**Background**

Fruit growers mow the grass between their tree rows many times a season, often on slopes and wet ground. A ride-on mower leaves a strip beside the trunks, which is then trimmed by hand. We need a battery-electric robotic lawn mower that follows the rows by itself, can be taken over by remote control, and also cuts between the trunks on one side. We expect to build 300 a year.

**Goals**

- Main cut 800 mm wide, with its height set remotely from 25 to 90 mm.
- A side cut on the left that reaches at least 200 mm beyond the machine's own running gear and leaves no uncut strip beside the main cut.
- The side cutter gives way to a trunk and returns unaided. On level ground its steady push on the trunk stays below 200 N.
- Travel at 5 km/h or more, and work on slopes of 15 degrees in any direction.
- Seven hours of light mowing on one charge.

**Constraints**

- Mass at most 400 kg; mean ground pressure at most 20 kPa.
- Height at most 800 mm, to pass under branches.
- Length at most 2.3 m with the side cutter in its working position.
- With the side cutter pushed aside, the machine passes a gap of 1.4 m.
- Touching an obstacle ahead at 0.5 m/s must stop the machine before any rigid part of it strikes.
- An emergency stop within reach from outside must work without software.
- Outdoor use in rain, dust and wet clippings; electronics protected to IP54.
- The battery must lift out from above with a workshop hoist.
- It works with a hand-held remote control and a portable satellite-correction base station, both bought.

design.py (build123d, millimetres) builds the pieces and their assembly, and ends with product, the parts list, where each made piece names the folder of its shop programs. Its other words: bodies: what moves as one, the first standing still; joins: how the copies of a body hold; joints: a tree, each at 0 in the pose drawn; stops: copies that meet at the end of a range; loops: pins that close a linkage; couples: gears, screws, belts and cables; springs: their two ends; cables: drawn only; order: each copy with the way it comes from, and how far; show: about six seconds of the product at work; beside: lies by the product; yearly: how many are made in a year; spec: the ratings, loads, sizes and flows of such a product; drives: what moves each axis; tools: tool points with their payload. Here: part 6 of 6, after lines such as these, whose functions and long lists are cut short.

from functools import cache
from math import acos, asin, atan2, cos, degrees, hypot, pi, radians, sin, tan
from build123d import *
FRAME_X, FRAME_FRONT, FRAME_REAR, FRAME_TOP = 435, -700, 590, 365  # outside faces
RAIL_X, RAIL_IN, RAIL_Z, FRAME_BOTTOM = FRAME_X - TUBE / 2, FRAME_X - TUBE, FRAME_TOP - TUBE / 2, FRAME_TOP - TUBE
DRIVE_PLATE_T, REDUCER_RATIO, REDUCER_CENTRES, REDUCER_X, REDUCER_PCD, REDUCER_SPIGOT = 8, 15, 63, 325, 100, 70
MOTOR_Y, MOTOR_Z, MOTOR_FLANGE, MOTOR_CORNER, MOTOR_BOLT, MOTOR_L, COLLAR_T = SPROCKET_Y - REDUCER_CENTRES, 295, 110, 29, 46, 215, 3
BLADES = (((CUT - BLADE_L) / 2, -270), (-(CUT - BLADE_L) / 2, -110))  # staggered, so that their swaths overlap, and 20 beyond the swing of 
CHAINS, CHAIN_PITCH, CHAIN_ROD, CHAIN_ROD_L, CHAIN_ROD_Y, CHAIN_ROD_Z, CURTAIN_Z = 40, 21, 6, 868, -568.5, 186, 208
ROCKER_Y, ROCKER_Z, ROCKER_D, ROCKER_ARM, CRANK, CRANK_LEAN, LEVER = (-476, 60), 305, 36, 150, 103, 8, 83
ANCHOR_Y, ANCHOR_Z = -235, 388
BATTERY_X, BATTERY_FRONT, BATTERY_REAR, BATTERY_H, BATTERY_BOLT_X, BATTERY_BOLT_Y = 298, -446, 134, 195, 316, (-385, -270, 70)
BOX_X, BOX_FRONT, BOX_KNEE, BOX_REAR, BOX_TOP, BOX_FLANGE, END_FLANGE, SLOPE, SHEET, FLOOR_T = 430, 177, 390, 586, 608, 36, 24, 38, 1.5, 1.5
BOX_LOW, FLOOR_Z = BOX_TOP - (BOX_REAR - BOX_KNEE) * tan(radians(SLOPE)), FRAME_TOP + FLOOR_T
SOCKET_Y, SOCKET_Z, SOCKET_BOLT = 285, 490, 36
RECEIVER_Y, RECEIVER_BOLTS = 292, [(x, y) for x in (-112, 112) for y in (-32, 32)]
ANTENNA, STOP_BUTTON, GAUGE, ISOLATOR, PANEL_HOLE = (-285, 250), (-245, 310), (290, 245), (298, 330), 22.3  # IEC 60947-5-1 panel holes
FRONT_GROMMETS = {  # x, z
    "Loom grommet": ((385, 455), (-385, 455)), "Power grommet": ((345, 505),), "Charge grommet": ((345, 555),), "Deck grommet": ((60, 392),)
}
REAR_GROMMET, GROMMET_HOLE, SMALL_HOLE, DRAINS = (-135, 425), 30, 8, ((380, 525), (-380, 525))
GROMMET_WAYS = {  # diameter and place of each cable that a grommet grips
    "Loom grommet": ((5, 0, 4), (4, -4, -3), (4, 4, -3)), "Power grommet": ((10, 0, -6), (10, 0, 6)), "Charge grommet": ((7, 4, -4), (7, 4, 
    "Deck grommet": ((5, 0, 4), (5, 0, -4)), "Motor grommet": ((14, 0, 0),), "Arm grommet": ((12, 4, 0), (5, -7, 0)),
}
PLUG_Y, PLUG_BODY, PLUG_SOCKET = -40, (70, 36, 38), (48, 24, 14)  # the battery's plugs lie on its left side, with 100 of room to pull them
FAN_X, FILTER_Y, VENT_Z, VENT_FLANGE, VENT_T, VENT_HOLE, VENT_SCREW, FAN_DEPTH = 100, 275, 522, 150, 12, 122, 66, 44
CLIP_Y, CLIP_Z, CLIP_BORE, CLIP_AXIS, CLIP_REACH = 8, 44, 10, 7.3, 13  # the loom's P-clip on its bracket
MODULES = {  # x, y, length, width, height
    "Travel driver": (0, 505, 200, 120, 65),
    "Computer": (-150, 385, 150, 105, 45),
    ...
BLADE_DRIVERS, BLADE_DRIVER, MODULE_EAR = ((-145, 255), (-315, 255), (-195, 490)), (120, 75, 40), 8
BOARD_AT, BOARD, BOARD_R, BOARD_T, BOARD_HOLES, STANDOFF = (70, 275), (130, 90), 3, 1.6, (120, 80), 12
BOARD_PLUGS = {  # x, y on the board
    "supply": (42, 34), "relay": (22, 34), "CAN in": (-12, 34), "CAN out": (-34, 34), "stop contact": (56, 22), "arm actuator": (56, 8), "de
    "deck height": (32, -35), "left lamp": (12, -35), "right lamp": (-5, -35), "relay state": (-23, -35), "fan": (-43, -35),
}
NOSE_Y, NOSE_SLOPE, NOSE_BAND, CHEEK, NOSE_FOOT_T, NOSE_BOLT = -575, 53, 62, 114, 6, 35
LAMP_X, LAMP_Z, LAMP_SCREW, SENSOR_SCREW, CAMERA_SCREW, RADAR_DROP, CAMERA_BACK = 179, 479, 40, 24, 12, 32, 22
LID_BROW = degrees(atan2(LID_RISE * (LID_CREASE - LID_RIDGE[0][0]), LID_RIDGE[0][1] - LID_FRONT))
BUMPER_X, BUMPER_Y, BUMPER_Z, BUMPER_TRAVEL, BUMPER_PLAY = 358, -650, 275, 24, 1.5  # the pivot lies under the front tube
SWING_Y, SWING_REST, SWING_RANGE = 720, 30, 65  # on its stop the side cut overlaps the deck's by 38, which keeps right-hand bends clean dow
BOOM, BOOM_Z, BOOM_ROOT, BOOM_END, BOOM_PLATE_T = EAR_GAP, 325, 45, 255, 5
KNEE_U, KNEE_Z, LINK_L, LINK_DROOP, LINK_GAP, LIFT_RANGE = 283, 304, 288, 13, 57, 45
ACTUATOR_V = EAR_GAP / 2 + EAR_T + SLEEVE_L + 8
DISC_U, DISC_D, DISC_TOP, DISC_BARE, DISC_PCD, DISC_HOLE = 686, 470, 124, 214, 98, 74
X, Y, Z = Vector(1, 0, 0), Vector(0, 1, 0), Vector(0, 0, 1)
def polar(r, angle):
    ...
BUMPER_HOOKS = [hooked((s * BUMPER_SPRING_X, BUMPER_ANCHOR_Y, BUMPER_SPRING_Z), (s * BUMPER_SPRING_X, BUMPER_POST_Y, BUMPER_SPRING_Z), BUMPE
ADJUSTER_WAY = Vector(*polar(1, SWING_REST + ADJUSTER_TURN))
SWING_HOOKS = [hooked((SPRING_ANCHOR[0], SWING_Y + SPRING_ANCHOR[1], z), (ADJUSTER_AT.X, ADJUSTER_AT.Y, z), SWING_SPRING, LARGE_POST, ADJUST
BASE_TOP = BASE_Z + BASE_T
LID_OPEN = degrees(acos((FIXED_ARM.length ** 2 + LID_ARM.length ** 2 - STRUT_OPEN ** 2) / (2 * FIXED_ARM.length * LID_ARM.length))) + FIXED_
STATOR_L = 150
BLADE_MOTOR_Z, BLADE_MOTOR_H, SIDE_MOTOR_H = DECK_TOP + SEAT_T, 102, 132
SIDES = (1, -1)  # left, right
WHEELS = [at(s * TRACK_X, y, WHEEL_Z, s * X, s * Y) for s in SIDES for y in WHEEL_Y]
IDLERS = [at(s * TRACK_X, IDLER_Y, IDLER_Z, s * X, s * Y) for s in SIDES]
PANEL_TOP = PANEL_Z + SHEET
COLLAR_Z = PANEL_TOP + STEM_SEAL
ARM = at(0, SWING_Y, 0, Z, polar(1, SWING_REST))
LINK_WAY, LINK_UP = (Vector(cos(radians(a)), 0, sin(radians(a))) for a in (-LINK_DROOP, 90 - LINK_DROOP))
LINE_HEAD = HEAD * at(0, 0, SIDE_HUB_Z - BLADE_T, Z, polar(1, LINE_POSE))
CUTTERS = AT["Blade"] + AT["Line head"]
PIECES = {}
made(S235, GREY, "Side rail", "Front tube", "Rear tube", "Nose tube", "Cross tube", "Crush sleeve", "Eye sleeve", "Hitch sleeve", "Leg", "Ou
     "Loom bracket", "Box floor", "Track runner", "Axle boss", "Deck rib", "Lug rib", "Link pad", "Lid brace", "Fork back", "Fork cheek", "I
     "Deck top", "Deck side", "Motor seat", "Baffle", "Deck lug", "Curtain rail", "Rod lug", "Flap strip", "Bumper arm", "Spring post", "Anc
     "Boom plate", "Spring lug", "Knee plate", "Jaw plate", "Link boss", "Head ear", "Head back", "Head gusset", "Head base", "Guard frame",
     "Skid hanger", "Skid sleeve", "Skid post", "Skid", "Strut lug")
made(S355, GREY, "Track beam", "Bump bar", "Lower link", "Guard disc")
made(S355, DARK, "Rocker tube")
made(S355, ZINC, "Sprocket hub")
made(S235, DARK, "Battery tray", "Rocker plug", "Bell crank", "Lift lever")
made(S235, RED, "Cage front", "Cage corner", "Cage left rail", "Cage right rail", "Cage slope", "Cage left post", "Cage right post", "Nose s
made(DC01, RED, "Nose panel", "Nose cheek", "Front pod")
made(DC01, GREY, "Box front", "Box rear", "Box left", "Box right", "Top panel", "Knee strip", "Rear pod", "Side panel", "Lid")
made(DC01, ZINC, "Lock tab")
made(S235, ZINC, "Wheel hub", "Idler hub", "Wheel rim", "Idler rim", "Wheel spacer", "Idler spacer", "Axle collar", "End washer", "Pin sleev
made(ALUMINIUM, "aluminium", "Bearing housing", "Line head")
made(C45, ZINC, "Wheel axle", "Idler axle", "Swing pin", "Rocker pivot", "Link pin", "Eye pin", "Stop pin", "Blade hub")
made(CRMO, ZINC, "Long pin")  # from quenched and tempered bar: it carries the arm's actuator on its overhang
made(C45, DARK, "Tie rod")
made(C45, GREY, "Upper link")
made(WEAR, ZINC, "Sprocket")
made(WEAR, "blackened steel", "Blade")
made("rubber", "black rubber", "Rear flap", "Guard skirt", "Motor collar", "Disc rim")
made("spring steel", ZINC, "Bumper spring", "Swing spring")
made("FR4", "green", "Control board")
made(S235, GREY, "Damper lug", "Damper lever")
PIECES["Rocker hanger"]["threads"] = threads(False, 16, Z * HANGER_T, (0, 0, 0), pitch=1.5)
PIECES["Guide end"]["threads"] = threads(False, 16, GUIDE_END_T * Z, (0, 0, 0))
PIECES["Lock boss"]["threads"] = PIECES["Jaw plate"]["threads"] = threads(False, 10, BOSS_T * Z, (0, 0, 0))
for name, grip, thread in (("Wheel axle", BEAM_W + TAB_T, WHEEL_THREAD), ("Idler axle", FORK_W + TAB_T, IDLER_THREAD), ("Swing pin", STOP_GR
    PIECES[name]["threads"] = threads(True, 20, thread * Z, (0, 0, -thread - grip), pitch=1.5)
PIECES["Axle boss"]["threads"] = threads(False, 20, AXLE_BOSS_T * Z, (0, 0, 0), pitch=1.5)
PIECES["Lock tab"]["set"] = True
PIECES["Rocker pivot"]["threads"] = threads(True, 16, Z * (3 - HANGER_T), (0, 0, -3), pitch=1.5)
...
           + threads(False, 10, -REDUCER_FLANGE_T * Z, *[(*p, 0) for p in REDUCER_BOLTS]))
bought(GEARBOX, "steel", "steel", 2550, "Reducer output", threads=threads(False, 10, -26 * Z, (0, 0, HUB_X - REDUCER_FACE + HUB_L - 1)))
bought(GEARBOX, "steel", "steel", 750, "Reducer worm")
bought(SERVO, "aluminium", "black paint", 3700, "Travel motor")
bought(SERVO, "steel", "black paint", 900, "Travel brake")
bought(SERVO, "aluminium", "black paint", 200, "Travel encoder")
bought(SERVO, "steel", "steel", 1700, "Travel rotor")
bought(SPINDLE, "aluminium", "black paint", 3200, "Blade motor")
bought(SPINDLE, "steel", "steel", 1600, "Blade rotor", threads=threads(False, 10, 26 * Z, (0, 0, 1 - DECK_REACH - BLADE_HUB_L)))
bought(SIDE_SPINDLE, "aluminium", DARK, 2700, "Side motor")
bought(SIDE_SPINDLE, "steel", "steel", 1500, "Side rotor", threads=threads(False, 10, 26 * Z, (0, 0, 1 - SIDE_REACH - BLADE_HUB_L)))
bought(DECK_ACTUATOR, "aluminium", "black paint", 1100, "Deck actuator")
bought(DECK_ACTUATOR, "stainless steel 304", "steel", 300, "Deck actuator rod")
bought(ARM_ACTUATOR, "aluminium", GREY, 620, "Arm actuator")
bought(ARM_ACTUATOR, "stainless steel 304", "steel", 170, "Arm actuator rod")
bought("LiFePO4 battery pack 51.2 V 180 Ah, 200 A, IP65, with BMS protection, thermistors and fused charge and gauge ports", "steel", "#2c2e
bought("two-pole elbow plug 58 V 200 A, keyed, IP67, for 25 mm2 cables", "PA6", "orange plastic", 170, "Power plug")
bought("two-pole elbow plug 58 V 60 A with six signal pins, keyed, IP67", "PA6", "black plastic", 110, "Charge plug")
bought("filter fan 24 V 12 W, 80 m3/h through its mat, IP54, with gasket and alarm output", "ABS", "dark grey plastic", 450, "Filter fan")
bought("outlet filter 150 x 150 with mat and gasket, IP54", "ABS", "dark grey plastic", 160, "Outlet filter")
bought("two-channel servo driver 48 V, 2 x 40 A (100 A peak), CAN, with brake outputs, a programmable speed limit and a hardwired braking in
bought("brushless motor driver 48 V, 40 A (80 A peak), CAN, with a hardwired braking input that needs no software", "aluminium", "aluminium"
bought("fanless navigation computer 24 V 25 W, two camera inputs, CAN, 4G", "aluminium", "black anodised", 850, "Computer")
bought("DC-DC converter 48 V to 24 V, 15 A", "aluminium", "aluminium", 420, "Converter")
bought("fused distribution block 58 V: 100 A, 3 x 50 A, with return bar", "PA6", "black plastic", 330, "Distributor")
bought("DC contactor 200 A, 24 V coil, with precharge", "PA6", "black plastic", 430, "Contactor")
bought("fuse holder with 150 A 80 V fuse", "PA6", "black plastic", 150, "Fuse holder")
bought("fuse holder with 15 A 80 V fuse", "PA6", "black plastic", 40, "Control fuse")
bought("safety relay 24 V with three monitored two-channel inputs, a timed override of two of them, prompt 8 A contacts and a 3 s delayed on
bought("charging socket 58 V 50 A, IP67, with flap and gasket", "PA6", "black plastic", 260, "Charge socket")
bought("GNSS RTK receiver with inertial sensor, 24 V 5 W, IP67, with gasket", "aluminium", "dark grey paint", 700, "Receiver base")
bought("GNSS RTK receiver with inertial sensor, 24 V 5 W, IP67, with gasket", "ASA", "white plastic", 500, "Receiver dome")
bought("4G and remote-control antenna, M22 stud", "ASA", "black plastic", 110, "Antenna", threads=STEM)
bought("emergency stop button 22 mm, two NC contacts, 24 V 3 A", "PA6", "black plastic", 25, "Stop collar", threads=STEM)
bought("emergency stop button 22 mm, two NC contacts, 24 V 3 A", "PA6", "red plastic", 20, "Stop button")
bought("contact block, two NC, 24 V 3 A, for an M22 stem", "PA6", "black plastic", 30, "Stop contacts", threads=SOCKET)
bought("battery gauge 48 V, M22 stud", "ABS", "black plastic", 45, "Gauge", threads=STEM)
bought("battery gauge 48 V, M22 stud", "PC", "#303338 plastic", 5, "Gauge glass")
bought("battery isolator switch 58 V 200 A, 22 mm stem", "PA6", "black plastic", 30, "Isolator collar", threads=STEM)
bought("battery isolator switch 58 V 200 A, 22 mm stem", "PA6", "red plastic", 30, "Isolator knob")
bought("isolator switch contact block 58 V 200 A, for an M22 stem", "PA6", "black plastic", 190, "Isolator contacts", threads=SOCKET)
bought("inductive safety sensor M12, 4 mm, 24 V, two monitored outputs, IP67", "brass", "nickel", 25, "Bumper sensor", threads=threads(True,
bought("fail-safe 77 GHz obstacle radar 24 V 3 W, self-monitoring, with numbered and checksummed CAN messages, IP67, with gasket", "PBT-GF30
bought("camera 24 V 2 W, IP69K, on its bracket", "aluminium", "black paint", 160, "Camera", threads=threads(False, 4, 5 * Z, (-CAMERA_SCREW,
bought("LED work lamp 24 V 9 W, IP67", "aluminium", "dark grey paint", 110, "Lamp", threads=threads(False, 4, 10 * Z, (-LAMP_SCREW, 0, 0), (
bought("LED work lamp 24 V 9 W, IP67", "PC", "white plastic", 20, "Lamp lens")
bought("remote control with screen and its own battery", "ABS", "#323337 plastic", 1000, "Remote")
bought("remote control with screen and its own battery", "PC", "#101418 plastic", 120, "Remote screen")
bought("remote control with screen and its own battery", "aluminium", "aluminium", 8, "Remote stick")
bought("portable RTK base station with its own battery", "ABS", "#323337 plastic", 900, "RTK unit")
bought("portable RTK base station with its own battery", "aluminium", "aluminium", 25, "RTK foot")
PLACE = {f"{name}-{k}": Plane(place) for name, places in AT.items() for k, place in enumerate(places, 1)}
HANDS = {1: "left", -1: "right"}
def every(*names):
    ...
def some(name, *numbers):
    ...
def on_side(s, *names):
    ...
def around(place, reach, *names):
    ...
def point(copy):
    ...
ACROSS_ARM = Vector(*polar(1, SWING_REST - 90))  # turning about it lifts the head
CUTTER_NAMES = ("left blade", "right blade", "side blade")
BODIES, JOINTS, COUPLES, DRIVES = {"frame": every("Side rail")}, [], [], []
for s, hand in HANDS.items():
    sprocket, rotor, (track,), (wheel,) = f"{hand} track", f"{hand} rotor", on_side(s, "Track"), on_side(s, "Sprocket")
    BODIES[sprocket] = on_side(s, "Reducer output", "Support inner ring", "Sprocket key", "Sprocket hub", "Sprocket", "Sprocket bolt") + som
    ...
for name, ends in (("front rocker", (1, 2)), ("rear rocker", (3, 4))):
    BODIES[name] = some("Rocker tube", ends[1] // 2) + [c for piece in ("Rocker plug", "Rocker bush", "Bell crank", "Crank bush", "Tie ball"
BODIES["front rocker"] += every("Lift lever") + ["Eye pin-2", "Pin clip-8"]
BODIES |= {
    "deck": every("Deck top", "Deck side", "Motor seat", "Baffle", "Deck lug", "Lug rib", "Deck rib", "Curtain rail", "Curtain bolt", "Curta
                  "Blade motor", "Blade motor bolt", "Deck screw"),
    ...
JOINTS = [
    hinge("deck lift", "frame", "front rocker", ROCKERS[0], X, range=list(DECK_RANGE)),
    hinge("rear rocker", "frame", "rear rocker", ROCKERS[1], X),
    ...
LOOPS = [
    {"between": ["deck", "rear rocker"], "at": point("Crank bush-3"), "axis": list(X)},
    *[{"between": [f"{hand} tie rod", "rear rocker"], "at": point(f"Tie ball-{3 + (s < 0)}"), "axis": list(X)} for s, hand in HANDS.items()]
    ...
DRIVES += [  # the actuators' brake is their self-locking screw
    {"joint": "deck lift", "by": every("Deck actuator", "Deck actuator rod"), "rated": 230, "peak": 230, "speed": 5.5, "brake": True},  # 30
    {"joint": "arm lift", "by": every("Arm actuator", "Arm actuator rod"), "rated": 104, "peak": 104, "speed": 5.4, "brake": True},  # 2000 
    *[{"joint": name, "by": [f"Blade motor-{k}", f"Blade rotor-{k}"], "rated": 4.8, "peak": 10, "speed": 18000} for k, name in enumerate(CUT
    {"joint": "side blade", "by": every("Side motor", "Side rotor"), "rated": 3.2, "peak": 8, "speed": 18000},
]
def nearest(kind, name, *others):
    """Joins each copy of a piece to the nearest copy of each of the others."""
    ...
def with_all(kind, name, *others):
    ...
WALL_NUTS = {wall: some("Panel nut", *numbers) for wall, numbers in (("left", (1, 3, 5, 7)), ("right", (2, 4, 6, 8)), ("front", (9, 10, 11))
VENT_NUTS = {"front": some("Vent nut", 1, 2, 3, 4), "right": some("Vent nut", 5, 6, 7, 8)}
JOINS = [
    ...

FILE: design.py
    *[j for name, other in (
        ("Support outer ring", "Bearing housing"), ("Support inner ring", "Reducer output"), ("Swing outer ring", "Swing hub"), ("Disc outer ring", "Disc hub"), ("Carrier bush", "Carrier roller"), ("Rocker bush", "Rocker plug"), ("Crank bush", "Bell crank"), ("Bumper bush", "Bumper arm"),
        ("Link bush", "Link boss"), ("Module nut", "Box floor"), ("Strip nut", "Panel strip"), ("Hinge nut", "Cage front"), ("Tube plug", "Outrigger"), ("Bar plug", "Bump bar"), ("Post cap", "Skid post"), ("Post pin", "Skid post"), ("Socket nut", "Box left"), ("Receiver nut", "Top panel"), ("Standoff", "Box floor"),
        ("Drain valve", "Box floor"), ("Power plug", "Battery"), ("Charge plug", "Battery"),
    ) for j in nearest("press", name, other)],
    *[[c, "Box rear-1" if c == "Arm grommet-1" else "Box front-1", "press"] for c in every(*GROMMET_WAYS)],
    *[[*pair, "press"] for pair in zip(every("Camera grommet"), every("Front pod", "Rear pod"))],
    *nearest("glue", "Disc rim", "Guard disc"), *nearest("glue", "Motor collar", "Box floor"), *with_all("glue", "Panel gasket", "Box front", "Box rear", "Box left", "Box right"),
    *nearest("linked", "Chain", "Chain rod"),
]


# ---------------------------------------------------------------- Order of assembly


def put(copies, way=None, travel=80, **more):
    return [{"put": list(copies), **({"from": list(way), "travel": travel} if way else {}), **more}]


def fit(copies, travel=40, sense=1, axis="z_dir"):
    """Each copy comes along its own axis; those that come the same way go in one step."""
    ways = {}
    for c in copies:
        ways.setdefault(tuple(round(sense * v, 5) + 0 for v in getattr(PLACE[c], axis)), []).append(c)
    return [step for way, group in ways.items() for step in put(group, way, travel)]


def bearings(inner, outer):
    return [step for pair in zip(inner, outer) for step in put(pair, PLACE[pair[0]].z_dir, 45)]


def clips(*numbers):
    return fit(some("Pin clip", *numbers), 20, -1, "x_dir")


def built(name, way, travel, *steps):
    """A group that is built aside and then put in."""
    return [{"group": name, "steps": [step for part in steps for step in part]}, *put([f"@{name}"], way, travel)]


def bolted(bolts, nuts=(), travel=70):
    return fit(bolts, travel) + fit(nuts, 22)


def wheel_steps(name, place, way):
    near = lambda *names: around(place, 75, *names)
    spacer = near("Wheel spacer", "Idler spacer")
    return [
        *built(name, way, 150, put(near("Wheel hub", "Idler hub")), fit(near("Wheel rim", "Idler rim"), 50), built(f"{name} spacer", PLACE[spacer[0]].z_dir, 120, put(spacer), fit(near("Spacer ring"), 60)),
               bearings(near("Wheel inner ring"), near("Wheel outer ring")), fit(near("Axle collar"))),
        *fit(near("Lock tab")), *fit(near("Wheel axle", "Idler axle"), 160), *fit(near("Axle nut"), 24),
    ]


def track_steps(s):
    hand, out, side = HANDS[s], s * X, lambda *names: on_side(s, *names)
    return [
        *put([f"{hand.title()} reducer-1", *side("Reducer output", "Reducer worm")], -out, 130),
        *built(f"{hand} support", out, 110, put(side("Bearing housing")), bearings(side("Support inner ring"), side("Support outer ring"))), *fit(side("Reducer bolt")),
        *fit(side("Sprocket key"), 15, axis="x_dir"),
        *built(f"{hand} sprocket", out, 60, put(side("Sprocket hub")), fit(side("Sprocket"))), *fit(some("End washer", 1 + (s < 0))), *fit(side("Sprocket bolt")),
        *built(f"{hand} motor", Z, 330, put(side("Travel motor", "Travel brake", "Travel encoder", "Travel rotor")), put(side("Motor key"), X, 15)), *fit(side("Travel motor bolt")), *fit(side("Motor collar"), 260),
        *built(f"{hand} beam", -Z, 120, put(side("Track beam")), put(side("Slide guide"), Z), fit(side("Guide end")), fit(side("Lock boss", "Axle boss")), put(side("Carrier arm"), Z)),
        *bolted(side("Foot bolt"), side("Foot nut"), 30),
        *[step for k, place in enumerate(WHEELS) if s * place.position.X > 0 for step in wheel_steps(f"road wheel {k + 1}", place, -Z)],
        *put(side("Track runner"), -Z), *bolted(side("Runner bolt"), side("Runner nut"), 25),
        *built(f"{hand} fork", -Y, 200, put(side("Idler slide")), put(side("Fork back"), -Y), put(side("Fork cheek"), -Y), fit(side("Slide pad"))), *wheel_steps(f"{hand} idler", IDLERS[s < 0], -Y),
        *built(f"{hand} tensioner", Y, 90, put(side("Tension bolt")), fit(side("Tension nut"), 80, -1)), *built(f"{hand} lock", out, 30, put(side("Lock bolt")), fit(side("Lock nut"), 20, -1)),
        *built(f"{hand} carrier", Z, 70, put(side("Carrier roller")), fit(side("Carrier bush"))), *fit([f"Link pin-{1 + (s < 0)}"], 70), *clips(1 + (s < 0)),
    ]


def rocker_steps(k):
    ends = (2 * k - 1, 2 * k)
    return [
        *built(f"rocker {k}", -Z, 160, put([f"Rocker tube-{k}"]), *[put([c], s * X, 420) for s in SIDES for c in on_side(s, "Lift lever") if k == 1],
               *[put([f"Bell crank-{n}"], s * X) for n, s in zip(ends, SIDES)], fit(some("Rocker plug", *ends)), fit(some("Rocker bush", *ends)), fit(some("Crank bush", *ends))),
        *fit(some("Rocker pivot", *ends), 45),
    ]


def rod_steps(name, way, rod, nuts, ends, balls):
    return built(name, way, 80, put(rod), fit(nuts, 30, -1), *[put(pair, -PLACE[pair[0]].x_dir, 30) for pair in zip(ends, balls)])


def cutter_steps(place):
    near = lambda *names: around(place, 170, *names)
    return [*fit(near("Blade key"), 15, axis="x_dir"), *put(near("Blade hub"), -Z), *put(near("Blade", "End washer"), -Z), *fit(near("Spindle bolt")), *fit(near("Line head"), 60, -1), *fit(near("Blade bolt"))]


def pod_steps(k):
    ends = (2 * k - 1, 2 * k)
    return [*fit([f"Radar-{k}"]), *fit(some("Radar screw", *ends), 15), *fit([f"Camera grommet-{k}"], 10), *fit([f"Camera-{k}"]), *fit(some("Camera screw", *ends), 15)]

ORDER = [
    # The frame is welded in a jig and coated
    *put(["Side rail-1"]), *put(every("Front tube"), -Y), *put(every("Rear tube"), Y), *put(every("Bumper bracket"), Y), *put(every("Nose tube", "Cross tube"), Z), *put(["Side rail-2"], -X), *fit(every("Crush sleeve", "Eye sleeve", "Hitch sleeve"), 50),
    *put(every("Leg", "Rocker hanger", "Damper lug"), -Z), *put(every("Drive plate"), -Z), *put(every("Outrigger"), -Z), *put(every("Beam foot"), -Z), *[step for s in SIDES for step in put(on_side(s, "Tie down"), s * X)],
    *put(every("Actuator lug", "Spring ear"), Z), *fit(some("Spring post", 1, 2), 10), *built("tray", Z, 80, put(every("Battery tray")), fit(every("Battery nut"))),
    *built("floor", Z, 80, put(every("Box floor")), fit(every("Standoff"), 20, -1), fit(every("Module nut"))),
    *[step for wall, way in (("front", Z), ("rear", Y)) for step in built(f"{wall} wall", way, 260, put(every(f"Box {wall}")), fit(WALL_NUTS[wall] + VENT_NUTS.get(wall, [])))],
    *[step for s, hand in HANDS.items() for step in built(f"{hand} wall", s * X, 80, put(every(f"Box {hand}")), fit(WALL_NUTS[hand] + VENT_NUTS.get(hand, []) + on_side(s, "Socket nut")))],
    *fit(every("Tube plug"), 20), *put(every("Loom bracket"), Z), *bolted(every("Loom bolt", "Eye bolt", "Plate bolt"), every("Loom nut", "Eye nut", "Plate nut")),
    *fit(every("Loom clip"), 20), *bolted(every("Clip screw"), every("Clip nut"), 20),
    # Running gear
    *track_steps(1), *track_steps(-1),
    # Deck lift and deck
    *put(every("Deck actuator", "Deck actuator rod"), -Y, 560), *rocker_steps(1), *rocker_steps(2), *[step for s, hand in HANDS.items() for step in rod_steps(f"{hand} tie rod", Z, on_side(s, "Tie rod"), on_side(s, "Tie nut"), on_side(s, "Tie end"), on_side(s, "Tie ball"))],
    *fit(every("Tie bolt"), 30), *put(every("Eye pin"), path=[[-100, 0, 0], [0, 0, 150]]), *clips(7, 8),
    *built("deck", -Z, 200, put(every("Deck top")), *[put(on_side(s, "Deck side"), s * X) for s in SIDES], put(every("Motor seat", "Deck lug"), Z), put(every("Lug rib", "Deck rib"), Z), put(every("Baffle"), -Z),
           built("curtain rail", -Z, 60, put(every("Curtain rail")), put(every("Rod lug"), Y)), bolted(every("Curtain bolt"), every("Curtain nut")), put(every("Chain"), -Z, 60), fit(every("Chain rod"), CHAIN_ROD_L), fit(every("Rod nut")),
           fit(every("Rear flap")), fit(every("Flap strip")), bolted(every("Flap bolt"), every("Flap nut")), *[put([f"Blade motor-{k}", f"Blade rotor-{k}"], Z, 130) for k in (1, 2)], fit(every("Blade motor bolt")),
           *map(cutter_steps, CUTTERS[:2])),
    *fit(every("Deck screw"), 34),
    *put(every("Track"), in_place="wound"),  # an endless track is levered on while its idler is run back
    # Bump bar
    {"group": "bumper", "steps": [*put(every("Bump bar")), *put(every("Bumper arm"), Y), *fit(some("Spring post", 3, 4)), *fit(every("Bumper bush", "Bar plug"))]}, *put(["@bumper"], path=[[0, 14, 0], [0, 0, 200]]),
    *put(every("Bumper shim"), -Z, 40), *fit(every("Bumper screw"), 34), *fit(every("Bumper sensor"), 12), *put(every("Bumper spring"), Z),
    # Electrics
    *put(every(*MODULES, "Blade driver", "Control board"), Z, 260), *fit(every("Module screw", "Board screw")), *fit(every(*GROMMET_WAYS, "Drain valve"), 15),
    *fit(every("Filter fan", "Outlet filter"), 50), *fit(every("Vent screw"), 20),
    *fit(every("Charge socket"), 50), *fit(every("Socket screw")), *put(every("Panel gasket"), Z), *fit(every("Panel spacer"), 10),
    *built("top panel", Z, 120, put(every("Top panel")), fit(every("Receiver nut")), put(every("Rear pod"), Z), put(every("Knee strip"), -Z), bolted(every("Knee screw"), every("Knee nut"), 15),
           pod_steps(2), put(every("Receiver base", "Receiver dome"), Z), fit(every("Receiver screw")),
           fit(every("Stem washer")), put(every("Antenna"), Z), put(every("Stop collar", "Stop button"), Z), put(every("Gauge", "Gauge glass"), Z), put(every("Isolator collar", "Isolator knob"), Z),
           fit(every("Stem nut")), put(every("Stop contacts", "Isolator contacts"), -Z)),
    *fit(every("Panel screw")),
    # Cage and covers
    *fit(every("Side panel")), *fit(every("Side bolt"), 300), *[step for s in SIDES for step in put(on_side(s, "Side nut"), path=[[0, 0, -14], [220 * s, 0, 0]])],
    *built("cage", Z, 330, put(every("Cage front")), put(every("Cage corner"), Z), put(every("Cage left rail", "Cage right rail"), Z), put(every("Cage slope"), Y), put(every("Cage left post", "Cage right post"), -Z),
           put(every("Nose strut"), -Y), put(every("Nose post"), -Z), put(every("Nose foot"), -Z), *[built(f"{hand} strip", -Z, 80, put(on_side(s, "Panel strip")), fit(on_side(s, "Strip nut"))) for s, hand in HANDS.items()],
           put(every("Lid rest", "Strut boss"), Z), put(every("Nose panel"), -Y), *[put(on_side(s, "Nose cheek"), s * X - Y) for s in SIDES],
           put(every("Front pod"), -Y), pod_steps(1), *[put([f"Lamp-{k}", f"Lamp lens-{k}"], -Y) for k in (1, 2)], fit(every("Lamp screw"), 15),
           fit(every("Nose bolt"), 62), fit(every("Hinge nut"), 15)),
    *fit(every("Nose nut", "Post screw"), 60), *[step for s in SIDES for step in put(on_side(s, "Post nut"), path=[[-14 * s, 0, 0], [0, 80, 0], [0, 0, -250]])],
    *fit(every("Side screw"), 15),
    # The battery goes in, and comes out, through the lid's opening
    *put(every("Battery"), path=[[0, 0, 2], [0, 16, 0], [0, 0, 300]]), *fit(every("Battery bolt"), 260), *fit(every("Power plug", "Charge plug"), 25),
    *[step for s in SIDES for step in put(on_side(s, "Lid strut", "Strut rod"), Z)], *fit(some("Strut screw", 1, 2), 24),
    *built("lid", Z, 80, put(every("Lid")), put(every("Lid brace"), -Z), put(every("Strut lug"), -Z), *[put([f"Lid leaf-{k}", f"Cage leaf-{k}"], (0, *polar(-1, LID_BROW))) for k in (1, 2)],
           bolted(every("Lid screw"), every("Lid nut"), 15)), *fit(every("Hinge screw"), 14),
    *[step for k, s in enumerate(SIDES, 1) for c, x in ((f"Strut screw-{k + 2}", -26), (f"Strut nut-{k}", 9)) for step in put([c], path=[[s * x, 0, 0], [0, 0, -150], [s * 150, 0, 0]])],
    *fit(every("Thumb screw"), 15),
    # Swing arm
    *built("hitch", Y, 80, put(every("Hitch back")), put(every("Hitch plate"), Y), fit(every("Anchor post"))), *bolted(every("Hitch bolt"), every("Hitch nut"), 80),
    *built("boom", polar(1, 60) + (0,), 200, put(every("Boom")), put(["Boom plate-1"], Z), put(["Boom plate-2"], -Z), put(["Swing hub-1", "Spring lug-1"], Z, 140), put(["Spring lug-2"], -Z), fit(every("Damper lever"), axis="x_dir"), put(["Knee plate-1"], ACROSS_ARM),
           put(every("Jaw plate"), -ACROSS_ARM), put(["Knee plate-2"], -ACROSS_ARM), fit(every("Swing spacer"), 130), bearings(every("Swing inner ring"), every("Swing outer ring")), fit(every("Swing collar")),
           built("lift stop", -PLACE["Jaw plate-1"].z_dir, 60, put(every("Jaw bolt")), fit(every("Jaw nut"), 80, -1)), put(every("Swing damper", "Damper rod"), Z), fit(["Damper screw-2"], 34)),
    *fit(every("Swing pin"), 170), *fit(every("Swing washer"), 24), *fit(every("Swing nut"), 24), *fit(["Damper screw-1"], 34),
    *[step for k, s in enumerate(SIDES, 1) for step in built(f"stop {k}", s * X, 80, put([f"Stop sleeve-{k}"]), fit([f"Buffer-{k}"], 140))], *fit(every("Stop pin"), 160), *clips(9, 10, 11, 12),
    *built("lower link", PLACE["Lower link-1"].x_dir, 120, put(every("Lower link")), fit(every("Link pad"), 20, -1), fit(every("Link boss"), 50), fit(every("Link bush"))), *fit(["Link pin-3"], 70), *clips(3),
    *built("head", PLACE["Lower link-1"].x_dir, 80, put(every("Head base")), put(every("Head back"), Z), put(every("Head gusset"), Z), put(every("Head ear"), Z),
           put(every("Side motor", "Side rotor"), Z, 120), fit(every("Side motor bolt")),
           built("guard disc", -Z, 80, put(every("Disc hub")), put(every("Disc inner ring", "Disc outer ring"), Z), put(every("Guard disc"), Z), fit(every("Disc screw")), put(every("Disc rim"), Z)),
           put(every("Disc circlip"), -Z), cutter_steps(LINE_HEAD), put(every("Cutting line"), in_place="threaded"),
           built("guard", -ACROSS_ARM, 80, put(every("Guard frame")), put(every("Guard rib"), Z), put(every("Guard band"), Z), fit(every("Skid hanger")), fit(every("Skid sleeve"))), fit(every("Guard bolt"), 15),
           put(every("Guard skirt"), -Z), fit(every("Skirt washer")), bolted(every("Skirt screw"), every("Skirt nut"), 25),
           built("skid", -Z, 240, put(every("Skid post")), put(every("Skid"), -Z)), fit(every("Post cap", "Post pin"), 50), bolted(every("Skid bolt"), every("Skid nut"))),
    *rod_steps("upper link", Z, every("Upper link"), every("Link nut"), every("Link end"), every("Link ball")), *put(some("Pin sleeve", 1, 2, 3, 4), Z), *fit(["Link pin-4"], 70), *fit(every("Long pin"), 100),
    *fit(some("Pin sleeve", 5, 6)), *put(every("Arm actuator", "Arm actuator rod"), -ACROSS_ARM), *clips(4, 5, 6),
    *[step for k in (1, 2) for step in built(f"adjuster {k}", -ADJUSTER_WAY, 75, put([f"Spring adjuster-{k}"]), fit([f"Adjuster nut-{2 * k - 1}"], 65, -1))], *fit(some("Adjuster nut", 2, 4), 39),
    *put(["Swing spring-1"], Z), *put(["Swing spring-2"], -Z),  # each is hooked in slack, and drawn up with its adjuster's nuts
    *put(every("Remote", "Remote screen", "Remote stick"), Z), *put(every("RTK unit", "RTK foot"), Z),
]


# ---------------------------------------------------------------- Cables


def cable(d, *points, finish="black rubber"):
    """A cable through points (x, y, z), ((x, y, z), direction) or (body, (x, y, z), direction); without a direction it runs on smoothly."""
    points = [p if isinstance(p[0], str) else ("frame", p, None) if len(p) == 3 else ("frame", *p) for p in points]
    spots = [Vector(p[1]) for p in points]
    runs = [(b - a).normalized() for a, b in zip(spots, spots[1:])]
    ways = [Vector(p[2]) if p[2] else runs[max(k - 1, 0)] + runs[min(k, len(runs) - 1)] for k, p in enumerate(points)]
    return {"d": d, "finish": finish, "through": [[p[0], [round(v, 1) for v in spot], [round(v, 3) for v in way.normalized()]] for p, spot, way in zip(points, spots, ways)]}


def bent(d, *corners):
    """Points along straight runs, whose corners are rounded to a little over three diameters."""
    corners, r = [Vector(c) for c in corners], 3.2 * d
    ways = [(b - a).normalized() for a, b in zip(corners, corners[1:])]
    points = [(corners[0], ways[0])]
    for corner, a, b in zip(corners[1:], ways, ways[1:]):
        half = radians(a.get_angle(b)) / 2
        points += [(corner - a * r * tan(half), a), (corner + (b - a).normalized() * r * (1 / cos(half) - 1), a + b), (corner + b * r * tan(half), b)]
    return points + [(corners[-1], ways[-1])]


def lead(d, *corners, **more):
    return cable(d, *bent(d, *corners), **more)


def socket(unit, dx=0, dy=0):
    """A point on a unit's socket strip, or on the control board's plug of that name."""
    if unit in BOARD_PLUGS:
        return Vector(BOARD_AT[0] + BOARD_PLUGS[unit][0], BOARD_AT[1] + BOARD_PLUGS[unit][1], FRAME_TOP + STANDOFF + BOARD_T + 7)
    x, y, _, _, height = MODULES.get(unit) or (*BLADE_DRIVERS[unit], *BLADE_DRIVER)
    return Vector(x + dx, y + dy, FLOOR_Z + height + 10)


def up(a, z):
    """From a socket straight up to the height z."""
    return [a, (a.X, a.Y, z)]


def down(z, b):
    return up(b, z)[::-1]


def hop(d, a, b, z, *via, **more):
    """A lead from one socket to another, which runs level at the height z."""
    return lead(d, *up(a, z), *[(*p, z) for p in via], *down(z, b), **more)


RED_CORE = "#b3201c rubber"


def feed(d, a, b, z, *via):
    """Both poles of a supply, side by side."""
    return [hop(d, a + (0, dy, 0), b + (0, dy, 0), z + dy, *[(x, y + dy) for x, y in via], finish=finish) for dy, finish in ((-d / 2 - 0.5, RED_CORE), (d / 2 + 0.5, "black rubber"))]


def way_out(name, k, y, copy=0):
    """A point in line with a front grommet's way."""
    (x, z), (_, dx, dz) = FRONT_GROMMETS[name][copy], GROMMET_WAYS[name][k]
    return Vector(x + dx, y, z + dz)


def from_battery(name, k, y):
    """From a battery plug, in a bow that lets it be pulled and laid aside, through its grommet and on to y."""
    (_, dx, _), end = GROMMET_WAYS[name][k], way_out(name, k, y)
    x = BATTERY_X + PLUG_BODY[2] - 14 + dx
    return [(x, PLUG_Y + PLUG_BODY[0] / 2, end.Z), (x, PLUG_Y + 56, end.Z), (end.X + 28, 78, end.Z), way_out(name, k, BOX_FRONT - 42), end]


def loom(s, k):
    """Along the box's front wall, through a loom grommet, down to the side rail, and forward through the clip to the nose."""
    (_, dx, dz), inside = GROMMET_WAYS["Loom grommet"][k], way_out("Loom grommet", k, BOX_FRONT + 24 + s * GROMMET_WAYS["Loom grommet"][k][1], s < 0)
    x, z, y = s * (RAIL_IN - 3 - CLIP_AXIS) + 0.55 * dx, RAIL_Z + CLIP_Z - CLIP_REACH + 0.58 * dz, BOX_FRONT - 24 - dz
    return [(s * 170, inside.Y, inside.Z - 10), inside, (inside.X, y, inside.Z), (x, y, z), (x, ROCKER_Y[0] - 40, z)]


def on_arm(body, u, v, z, way=None):
    return body, (ARM * Pos(u, v, z)).position, way and (ARM * Pos(way)).position - ARM.position


def below(xy, depth, dx=0):
    return Vector(xy[0] + dx, xy[1], COLLAR_Z - depth)


def to_arm(k):
    """From the rear wall's grommet round the swing hub and along the boom to the knee; the ties on boom and link are left out."""
    dx = GROMMET_WAYS["Arm grommet"][k][1]
    x, z = REAR_GROMMET[0] + dx, BOOM_Z + BOOM / 2 + BOOM_PLATE_T + 8
    return [*[((x, BOX_REAR + dy, REAR_GROMMET[1]), Y) for dy in (-6, 4)], ((x + 22, SWING_Y - 50, 388), (0.4, 1, -0.5)),
            *[on_arm("boom", u, v - dx, z, (1, slant, 0)) for u, v, slant in ((15, 50, -0.15), (92, 6, 0), (195, 52, 0.4))]]


(FRONT_RADAR, REAR_RADAR), (FRONT_CAMERA, REAR_CAMERA) = ([PLACE[c].origin for c in every(name)] for name in ("Radar", "Camera"))
SWITCH_IN, SWITCH_OUT = (below(ISOLATOR, 42, -25) + (0, dy, 0) for dy in (-14, 14))
MOTOR_TOPS = [("deck", (*p, BLADE_MOTOR_Z + BLADE_MOTOR_H), -Z) for p in BLADES]
CABLES = [
    # Battery circuit
    lead(10, *from_battery("Power grommet", 0, socket("Fuse holder").Y), socket("Fuse holder", 20), finish=RED_CORE),
    lead(10, *up(socket("Fuse holder", -28), 520), (110, 242, SWITCH_IN.Z), (110, SWITCH_IN.Y, SWITCH_IN.Z), SWITCH_IN, finish=RED_CORE),
    lead(10, SWITCH_OUT, (70, SWITCH_OUT.Y, SWITCH_OUT.Z), (70, SWITCH_OUT.Y, 502), *down(502, socket("Contactor", 14, -5)), finish=RED_CORE),
    hop(10, socket("Contactor", -14), socket("Distributor", 32), 482, finish=RED_CORE),
    lead(10, *from_battery("Power grommet", 1, 240), (250, 290, 511), *down(511, socket("Distributor", 51, -5))),
    hop(6, socket("Contactor", 18, 8), socket("Control fuse", -12), 470, finish=RED_CORE),
    hop(6, socket("Control fuse", 12), socket("Converter", 40), 440, (402, 330), (402, 510), finish=RED_CORE),
    hop(6, socket("Converter", 24), socket("Distributor", 51, 7), 445),
    *[lead(7, *from_battery("Charge grommet", k, SOCKET_Y + dy), (349, SOCKET_Y + dy, SOCKET_Z), (BOX_X - 34, SOCKET_Y + dy, SOCKET_Z), finish=finish) for k, dy, finish in ((0, -6, RED_CORE), (1, 6, "black rubber"))],
    lead(4, *from_battery("Charge grommet", 3, 215), (180, 205, 575), (180, 232, 585), (290, 245, 570), below(GAUGE, 16)),
    # Drivers and motors
    *feed(10, socket("Distributor", 14), socket("Travel driver", 26), 482, (60, 465)),
    *feed(7, socket("Distributor", -14), socket(1, -44), 535, (40, 385), (-300, 330)), *feed(7, socket("Distributor", -30), socket(0, 44), 508, (30, 372)),
    *feed(7, socket("Distributor", -48), socket(2, 44), 458, (70, 430), (-110, 430)),
    *[c for s in SIDES for c in (
        lead(14, *up(socket("Travel driver", s * 84), 488), (s * 215, 484, 488), *[(s * REDUCER_X, MOTOR_Y + dy, MOTOR_Z + 130) for dy in (105, MOTOR_FLANGE / 2)]),
        lead(5, *up(socket("Travel driver", s * 69, -6), 502), (s * 225, 450, 502), *[(s * (REDUCER_X - dx), MOTOR_Y + dx, MOTOR_Z + STATOR_L + 25) for dx in (58, 35)]),
        lead(6, *up(socket("Travel driver", s * 58, -6), 512), (s * 215, 438, 512), *[(s * (REDUCER_X - dx), MOTOR_Y + dx, MOTOR_Z + MOTOR_L - 14) for dx in (52, 29.5)]),
    )],
    cable(14, *bent(14, *up(socket(1, 30), 484), (-12, 312, 484), *[way_out("Motor grommet", 0, y) for y in (230, 120)]), ((12, -20, 374), (0.3, -1, 0)), ((80, -220, 374), (0.15, -1, 0)),
          ((86, -308, 378), (0, -1, 0.05)), ((140, -366, 385), X), ("deck", (194, -306, 374), (0, 1, -0.6)), MOTOR_TOPS[0]),
    cable(14, *bent(14, *up(socket(0, -30), 463), (-54, 288, 463), *[way_out("Motor grommet", 0, y, 1) for y in (222, 120)]), ((-58, -20, 376), -Y), ((-72, -125, 380), (-0.3, -1, 0)),
          ((-140, -184, 386), (-1, 0, 0)), ("deck", (-190, -136, 368), (-0.25, 1, -0.9)), MOTOR_TOPS[1]),
    cable(12, (socket(2, -40), Z), ((-196, 492, 455), (1, 0.1, 0)), ((-140, 534, 436), (0.45, 1, -0.45)), *to_arm(0), on_arm("boom", 275, 80, 318, (1, 0, -0.8)), on_arm("lower link", 430, 50, 252, LINK_WAY),
          on_arm("head", 570, 92, 230, (1, 0.5, 0)), on_arm("head", DISC_U - 26, 132, 258, (1, 0, 0.1)), on_arm("head", DISC_U + 13, 74, BASE_TOP + SIDE_MOTOR_H - 8, (-0.17, -1, 0))),
    # 24 V and signals
    hop(6, socket("Converter", -10), socket("supply"), 440, (159, 440), (159, 350)), hop(5, socket("Converter", -24), socket("Computer", 62, 6), 446, (120, 440), (-70, 416)),
    hop(4, socket("Converter", -38), socket("Safety relay", 38, 7), 470),
    hop(4, socket("CAN in"), socket("Computer", 62, -6), 440, (-40, 345)), hop(4, socket("CAN out"), socket("Travel driver", -10), 476, (-50, 372)), hop(4, socket("Travel driver", -30), socket(2, 16, -7), 470, (-100, 512)),
    hop(4, socket(2, -8), socket(0, 4), 442, (-250, 420), (-240, 330)), hop(4, socket(0, -48), socket(1, 48), 436),
    lead(4, *from_battery("Charge grommet", 2, 232), (170, 290, 545), *down(550, socket(1, -16))),
    lead(4, *up(socket("fan"), 470), (FAN_X, 250, VENT_Z - 50), (FAN_X, BOX_FRONT + FAN_DEPTH, VENT_Z - 50)),
    *[cable(5, *bent(5, *up(socket(plug), 412 + dz), (socket(plug).X - 28, 222 + dz, 412 + dz), *[way_out("Deck grommet", k, y) for y in (200, 100)]), ((50 + dz, 0, 392 + dz), -Y), ((38, -205, 388 + dz), -Y),
            ("deck actuator", (38, ANCHOR_Y - 22, ANCHOR_Z + dz), -Y)) for k, plug, dz in ((0, "deck actuator", 4), (1, "deck height", -4))],
    cable(5, *bent(5, *up(socket("arm actuator"), 424), (70, 345, 424), (70, 428, 424), (-126, 441, 424), (-126, 470, 416), (-144, 545, 420)), *to_arm(1), on_arm("boom", 262, 96, 362, (1, 0.1, -0.3)),
          on_arm("arm actuator", KNEE_U + 40, ACTUATOR_V + 17, KNEE_Z + LINK_GAP - 17, -Y)),
    *[lead(5, *up(socket(f"{hand} lamp"), 432), *loom(s, 0), (s * 362, -528, 412), (s * 280, -518, 462), (s * LAMP_X, NOSE_Y + 36, LAMP_Z), PLACE[f"Lamp-{1 + (s < 0)}"].origin) for s, hand in HANDS.items()],
    lead(4, *up(socket("Computer", 48, -6), 454), (-20, 325, 454), (60, 262, 454), *loom(1, 1), (356, -540, 402), (255, -508, 480), (60, -500, 540), FRONT_CAMERA - 28 * Z, FRONT_CAMERA + 18 * Z),
    lead(4, *up(socket("Computer", -62), 450), (-228, 240, 450), *loom(-1, 2)[1:], (-356, -540, 402), (-255, -508, 480), (-60, -500, 540), FRONT_RADAR + 40 * Y, FRONT_RADAR),
    # Stop chain
    *[lead(4, *up(socket("Safety relay", dx, -7), z), (s * 8, 232, z), *loom(s, 2 if s > 0 else 1), (s * 390, -585, 378), (s * 428, -622, 398), sensor + s * 46 * X, sensor + s * 22 * X)
      for s, dx, z, sensor in zip(SIDES, (6, -22), (464, 496), (PLACE[c].origin for c in every("Bumper sensor")))],
    lead(5, *up(socket("Safety relay", -38, -7), 520), (-340, 290, 515), (-340, 345, 515), below(STOP_BUTTON, 92), below(STOP_BUTTON, 50)),
    hop(6, socket("Safety relay", 38, -7), socket("stop contact"), 468), hop(4, socket("Safety relay", 22, -7), socket("relay"), 461), hop(4, socket("Safety relay", -8, -7), socket("relay state"), 470),
    hop(4, socket("Safety relay", 20, 7), socket("Contactor"), 490, (150, 330)), hop(5, socket("Safety relay", 0, 7), socket("Travel driver", 6), 470),
    # To the top panel
    lead(4, *up(socket("Computer", 34), 565), (-100, 300, 565), (-30, 300, 565), (0, 400, 560), REAR_CAMERA - 60 * Z, REAR_CAMERA + 18 * Z),
    lead(4, *up(socket("Computer", 20), 574), (-115, 285, 574), (30, 285, 574), (30, 420, 545), REAR_RADAR + (16, -50, 0), REAR_RADAR + (3, -14, 0), REAR_RADAR + 3 * X),
    lead(6, *up(socket("Computer", 0), 585), (-200, 365, 585), (-190, 235, 585), (-70, 240, 585), below((0, RECEIVER_Y), 27), (0, RECEIVER_Y, PANEL_TOP)),
    lead(5, *up(socket("Computer", -40), 560), (-160, 210, 560), (-380, 200, 560), (-380, 250, 565), below(ANTENNA, 44), below(ANTENNA, 16)),
]


def cutting(turns):
    return {name: -360 * turns for name in CUTTER_NAMES}


product = {
    "name": "Tracked orchard mower",
    "yearly": 300,
    "pieces": PIECES,

    "bodies": BODIES,
    "joins": JOINS,
    "joints": JOINTS,
    "loops": LOOPS,
    "couples": COUPLES,
    "drives": DRIVES,
    "stops": [
        {"joint": "bumper", "at": 0, "between": ["Bumper arm-1", "Front tube-1"]},
        {"joint": "bumper", "at": BUMPER_TRAVEL, "between": ["Bumper arm-1", "Nose tube-1"]},
        {"joint": "lid", "at": 0, "between": ["Lid-1", "Lid rest-1"]},
        {"joint": "lid", "at": LID_OPEN, "between": ["Strut rod-1", "Lid strut-1"]},
        {"joint": "arm swing", "at": 0, "between": ["Boom-1", "Buffer-1"]},
        {"joint": "arm swing", "at": SWING_RANGE, "between": ["Boom-1", "Buffer-2"]},
        {"joint": "arm lift", "at": 0, "between": ["Link pad-1", "Jaw bolt-1"]},
    ],
    "springs": [
        *[{"copy": copy, "from": ["frame", list(a)], "to": ["bumper", list(b)]} for copy, (a, b) in zip(every("Bumper spring"), BUMPER_HOOKS)],
        *[{"copy": copy, "from": ["frame", list(a)], "to": ["boom", list(b)]} for copy, (a, b) in zip(every("Swing spring"), SWING_HOOKS)],
    ],
    "tools": [{"on": "Line head-1", "at": point("Line head-1"), "payload_kg": 0}],
    # 51.2 V, 150 A, in single 25 mm2 cores: battery plug, 150 A fuse, isolator, contactor, distribution block. Its 100 A way feeds the travel driver (2 x 40 A) through two more such
    #   cores; its three 50 A ways feed the blade drivers (37 A each) through two 10 mm2 cores each. Each 1500 W motor has a 14 mm cable of 3 x 6 mm2, the side motor (25 A) a 12 mm one
    #   of 3 x 4 mm2, with the Hall wires inside; brakes and encoders have their own. The controller holds the sum to 150 A. The charging socket (50 A, two 10 mm2 cores) and the gauge
    #   hang on the battery's own fused ports. Both poles are wired, and the frame carries no current. The top panel's leads have loops, so that it lifts 200 for wiring and service.
    # 24 V, 15 A: the converter, behind the isolator and its own 15 A fuse, with its return on the distribution block. It feeds the computer (cameras, radars, receiver, antenna),
    #   the safety relay and the control board. The board drives both actuators (3 A each), both lamps and the fan, and reads the deck's height, the fan's alarm and the relay's state.
    #   Each kind of lead has a latching plug of its own on the board, so that none fits a header with other pins.
    # Stop chain: the stop button and both bumper sensors go straight to the safety relay, each on two monitored channels; dropping the board's enable adds a stop, and raising it is the reset.
    #   An obstacle leaves the bar pressed, so a reset from the remote overrides the two bumper inputs, never the button, for 3 s: the mower backs off at 0.2 m/s with its cutters at rest.
    #   The relay's prompt contacts cut the actuator bridges' supply and the track brakes' 24 V, so that these close at once, and make all four drivers brake their motors;
    #   3 s later its delayed one drops the contactor. CAN runs from the computer through the board and the four drivers to the battery; the stop line shares its cable between the drivers.
    # Speed: the travel driver keeps to 0.5 m/s unless the radar that faces the way of travel reports it clear, in fresh and valid messages that the computer passes on unchanged.
    "cables": CABLES,
    "order": ORDER,
    "beside": every("Remote", "Remote screen", "Remote stick", "RTK unit", "RTK foot"),
    "show": [
        {"move": {"deck lift": -24, **cutting(2)}, "seconds": 1.2},
        {"move": {"left track": 540, "right track": 540, "arm swing": 55, "guard disc": -160, **cutting(8)}, "seconds": 2, "steady": True},
        {"move": {"left track": 900, "right track": 900, "arm swing": 0, "guard disc": -260, **cutting(12)}, "seconds": 1.4, "steady": True},
        {"move": {"deck lift": 0, "arm lift": 40, "left track": 1080, "right track": 720}, "seconds": 1.6},
    ],
    "spec": {"grams": 300000, "volts": 51.2, "ip": 54},
}
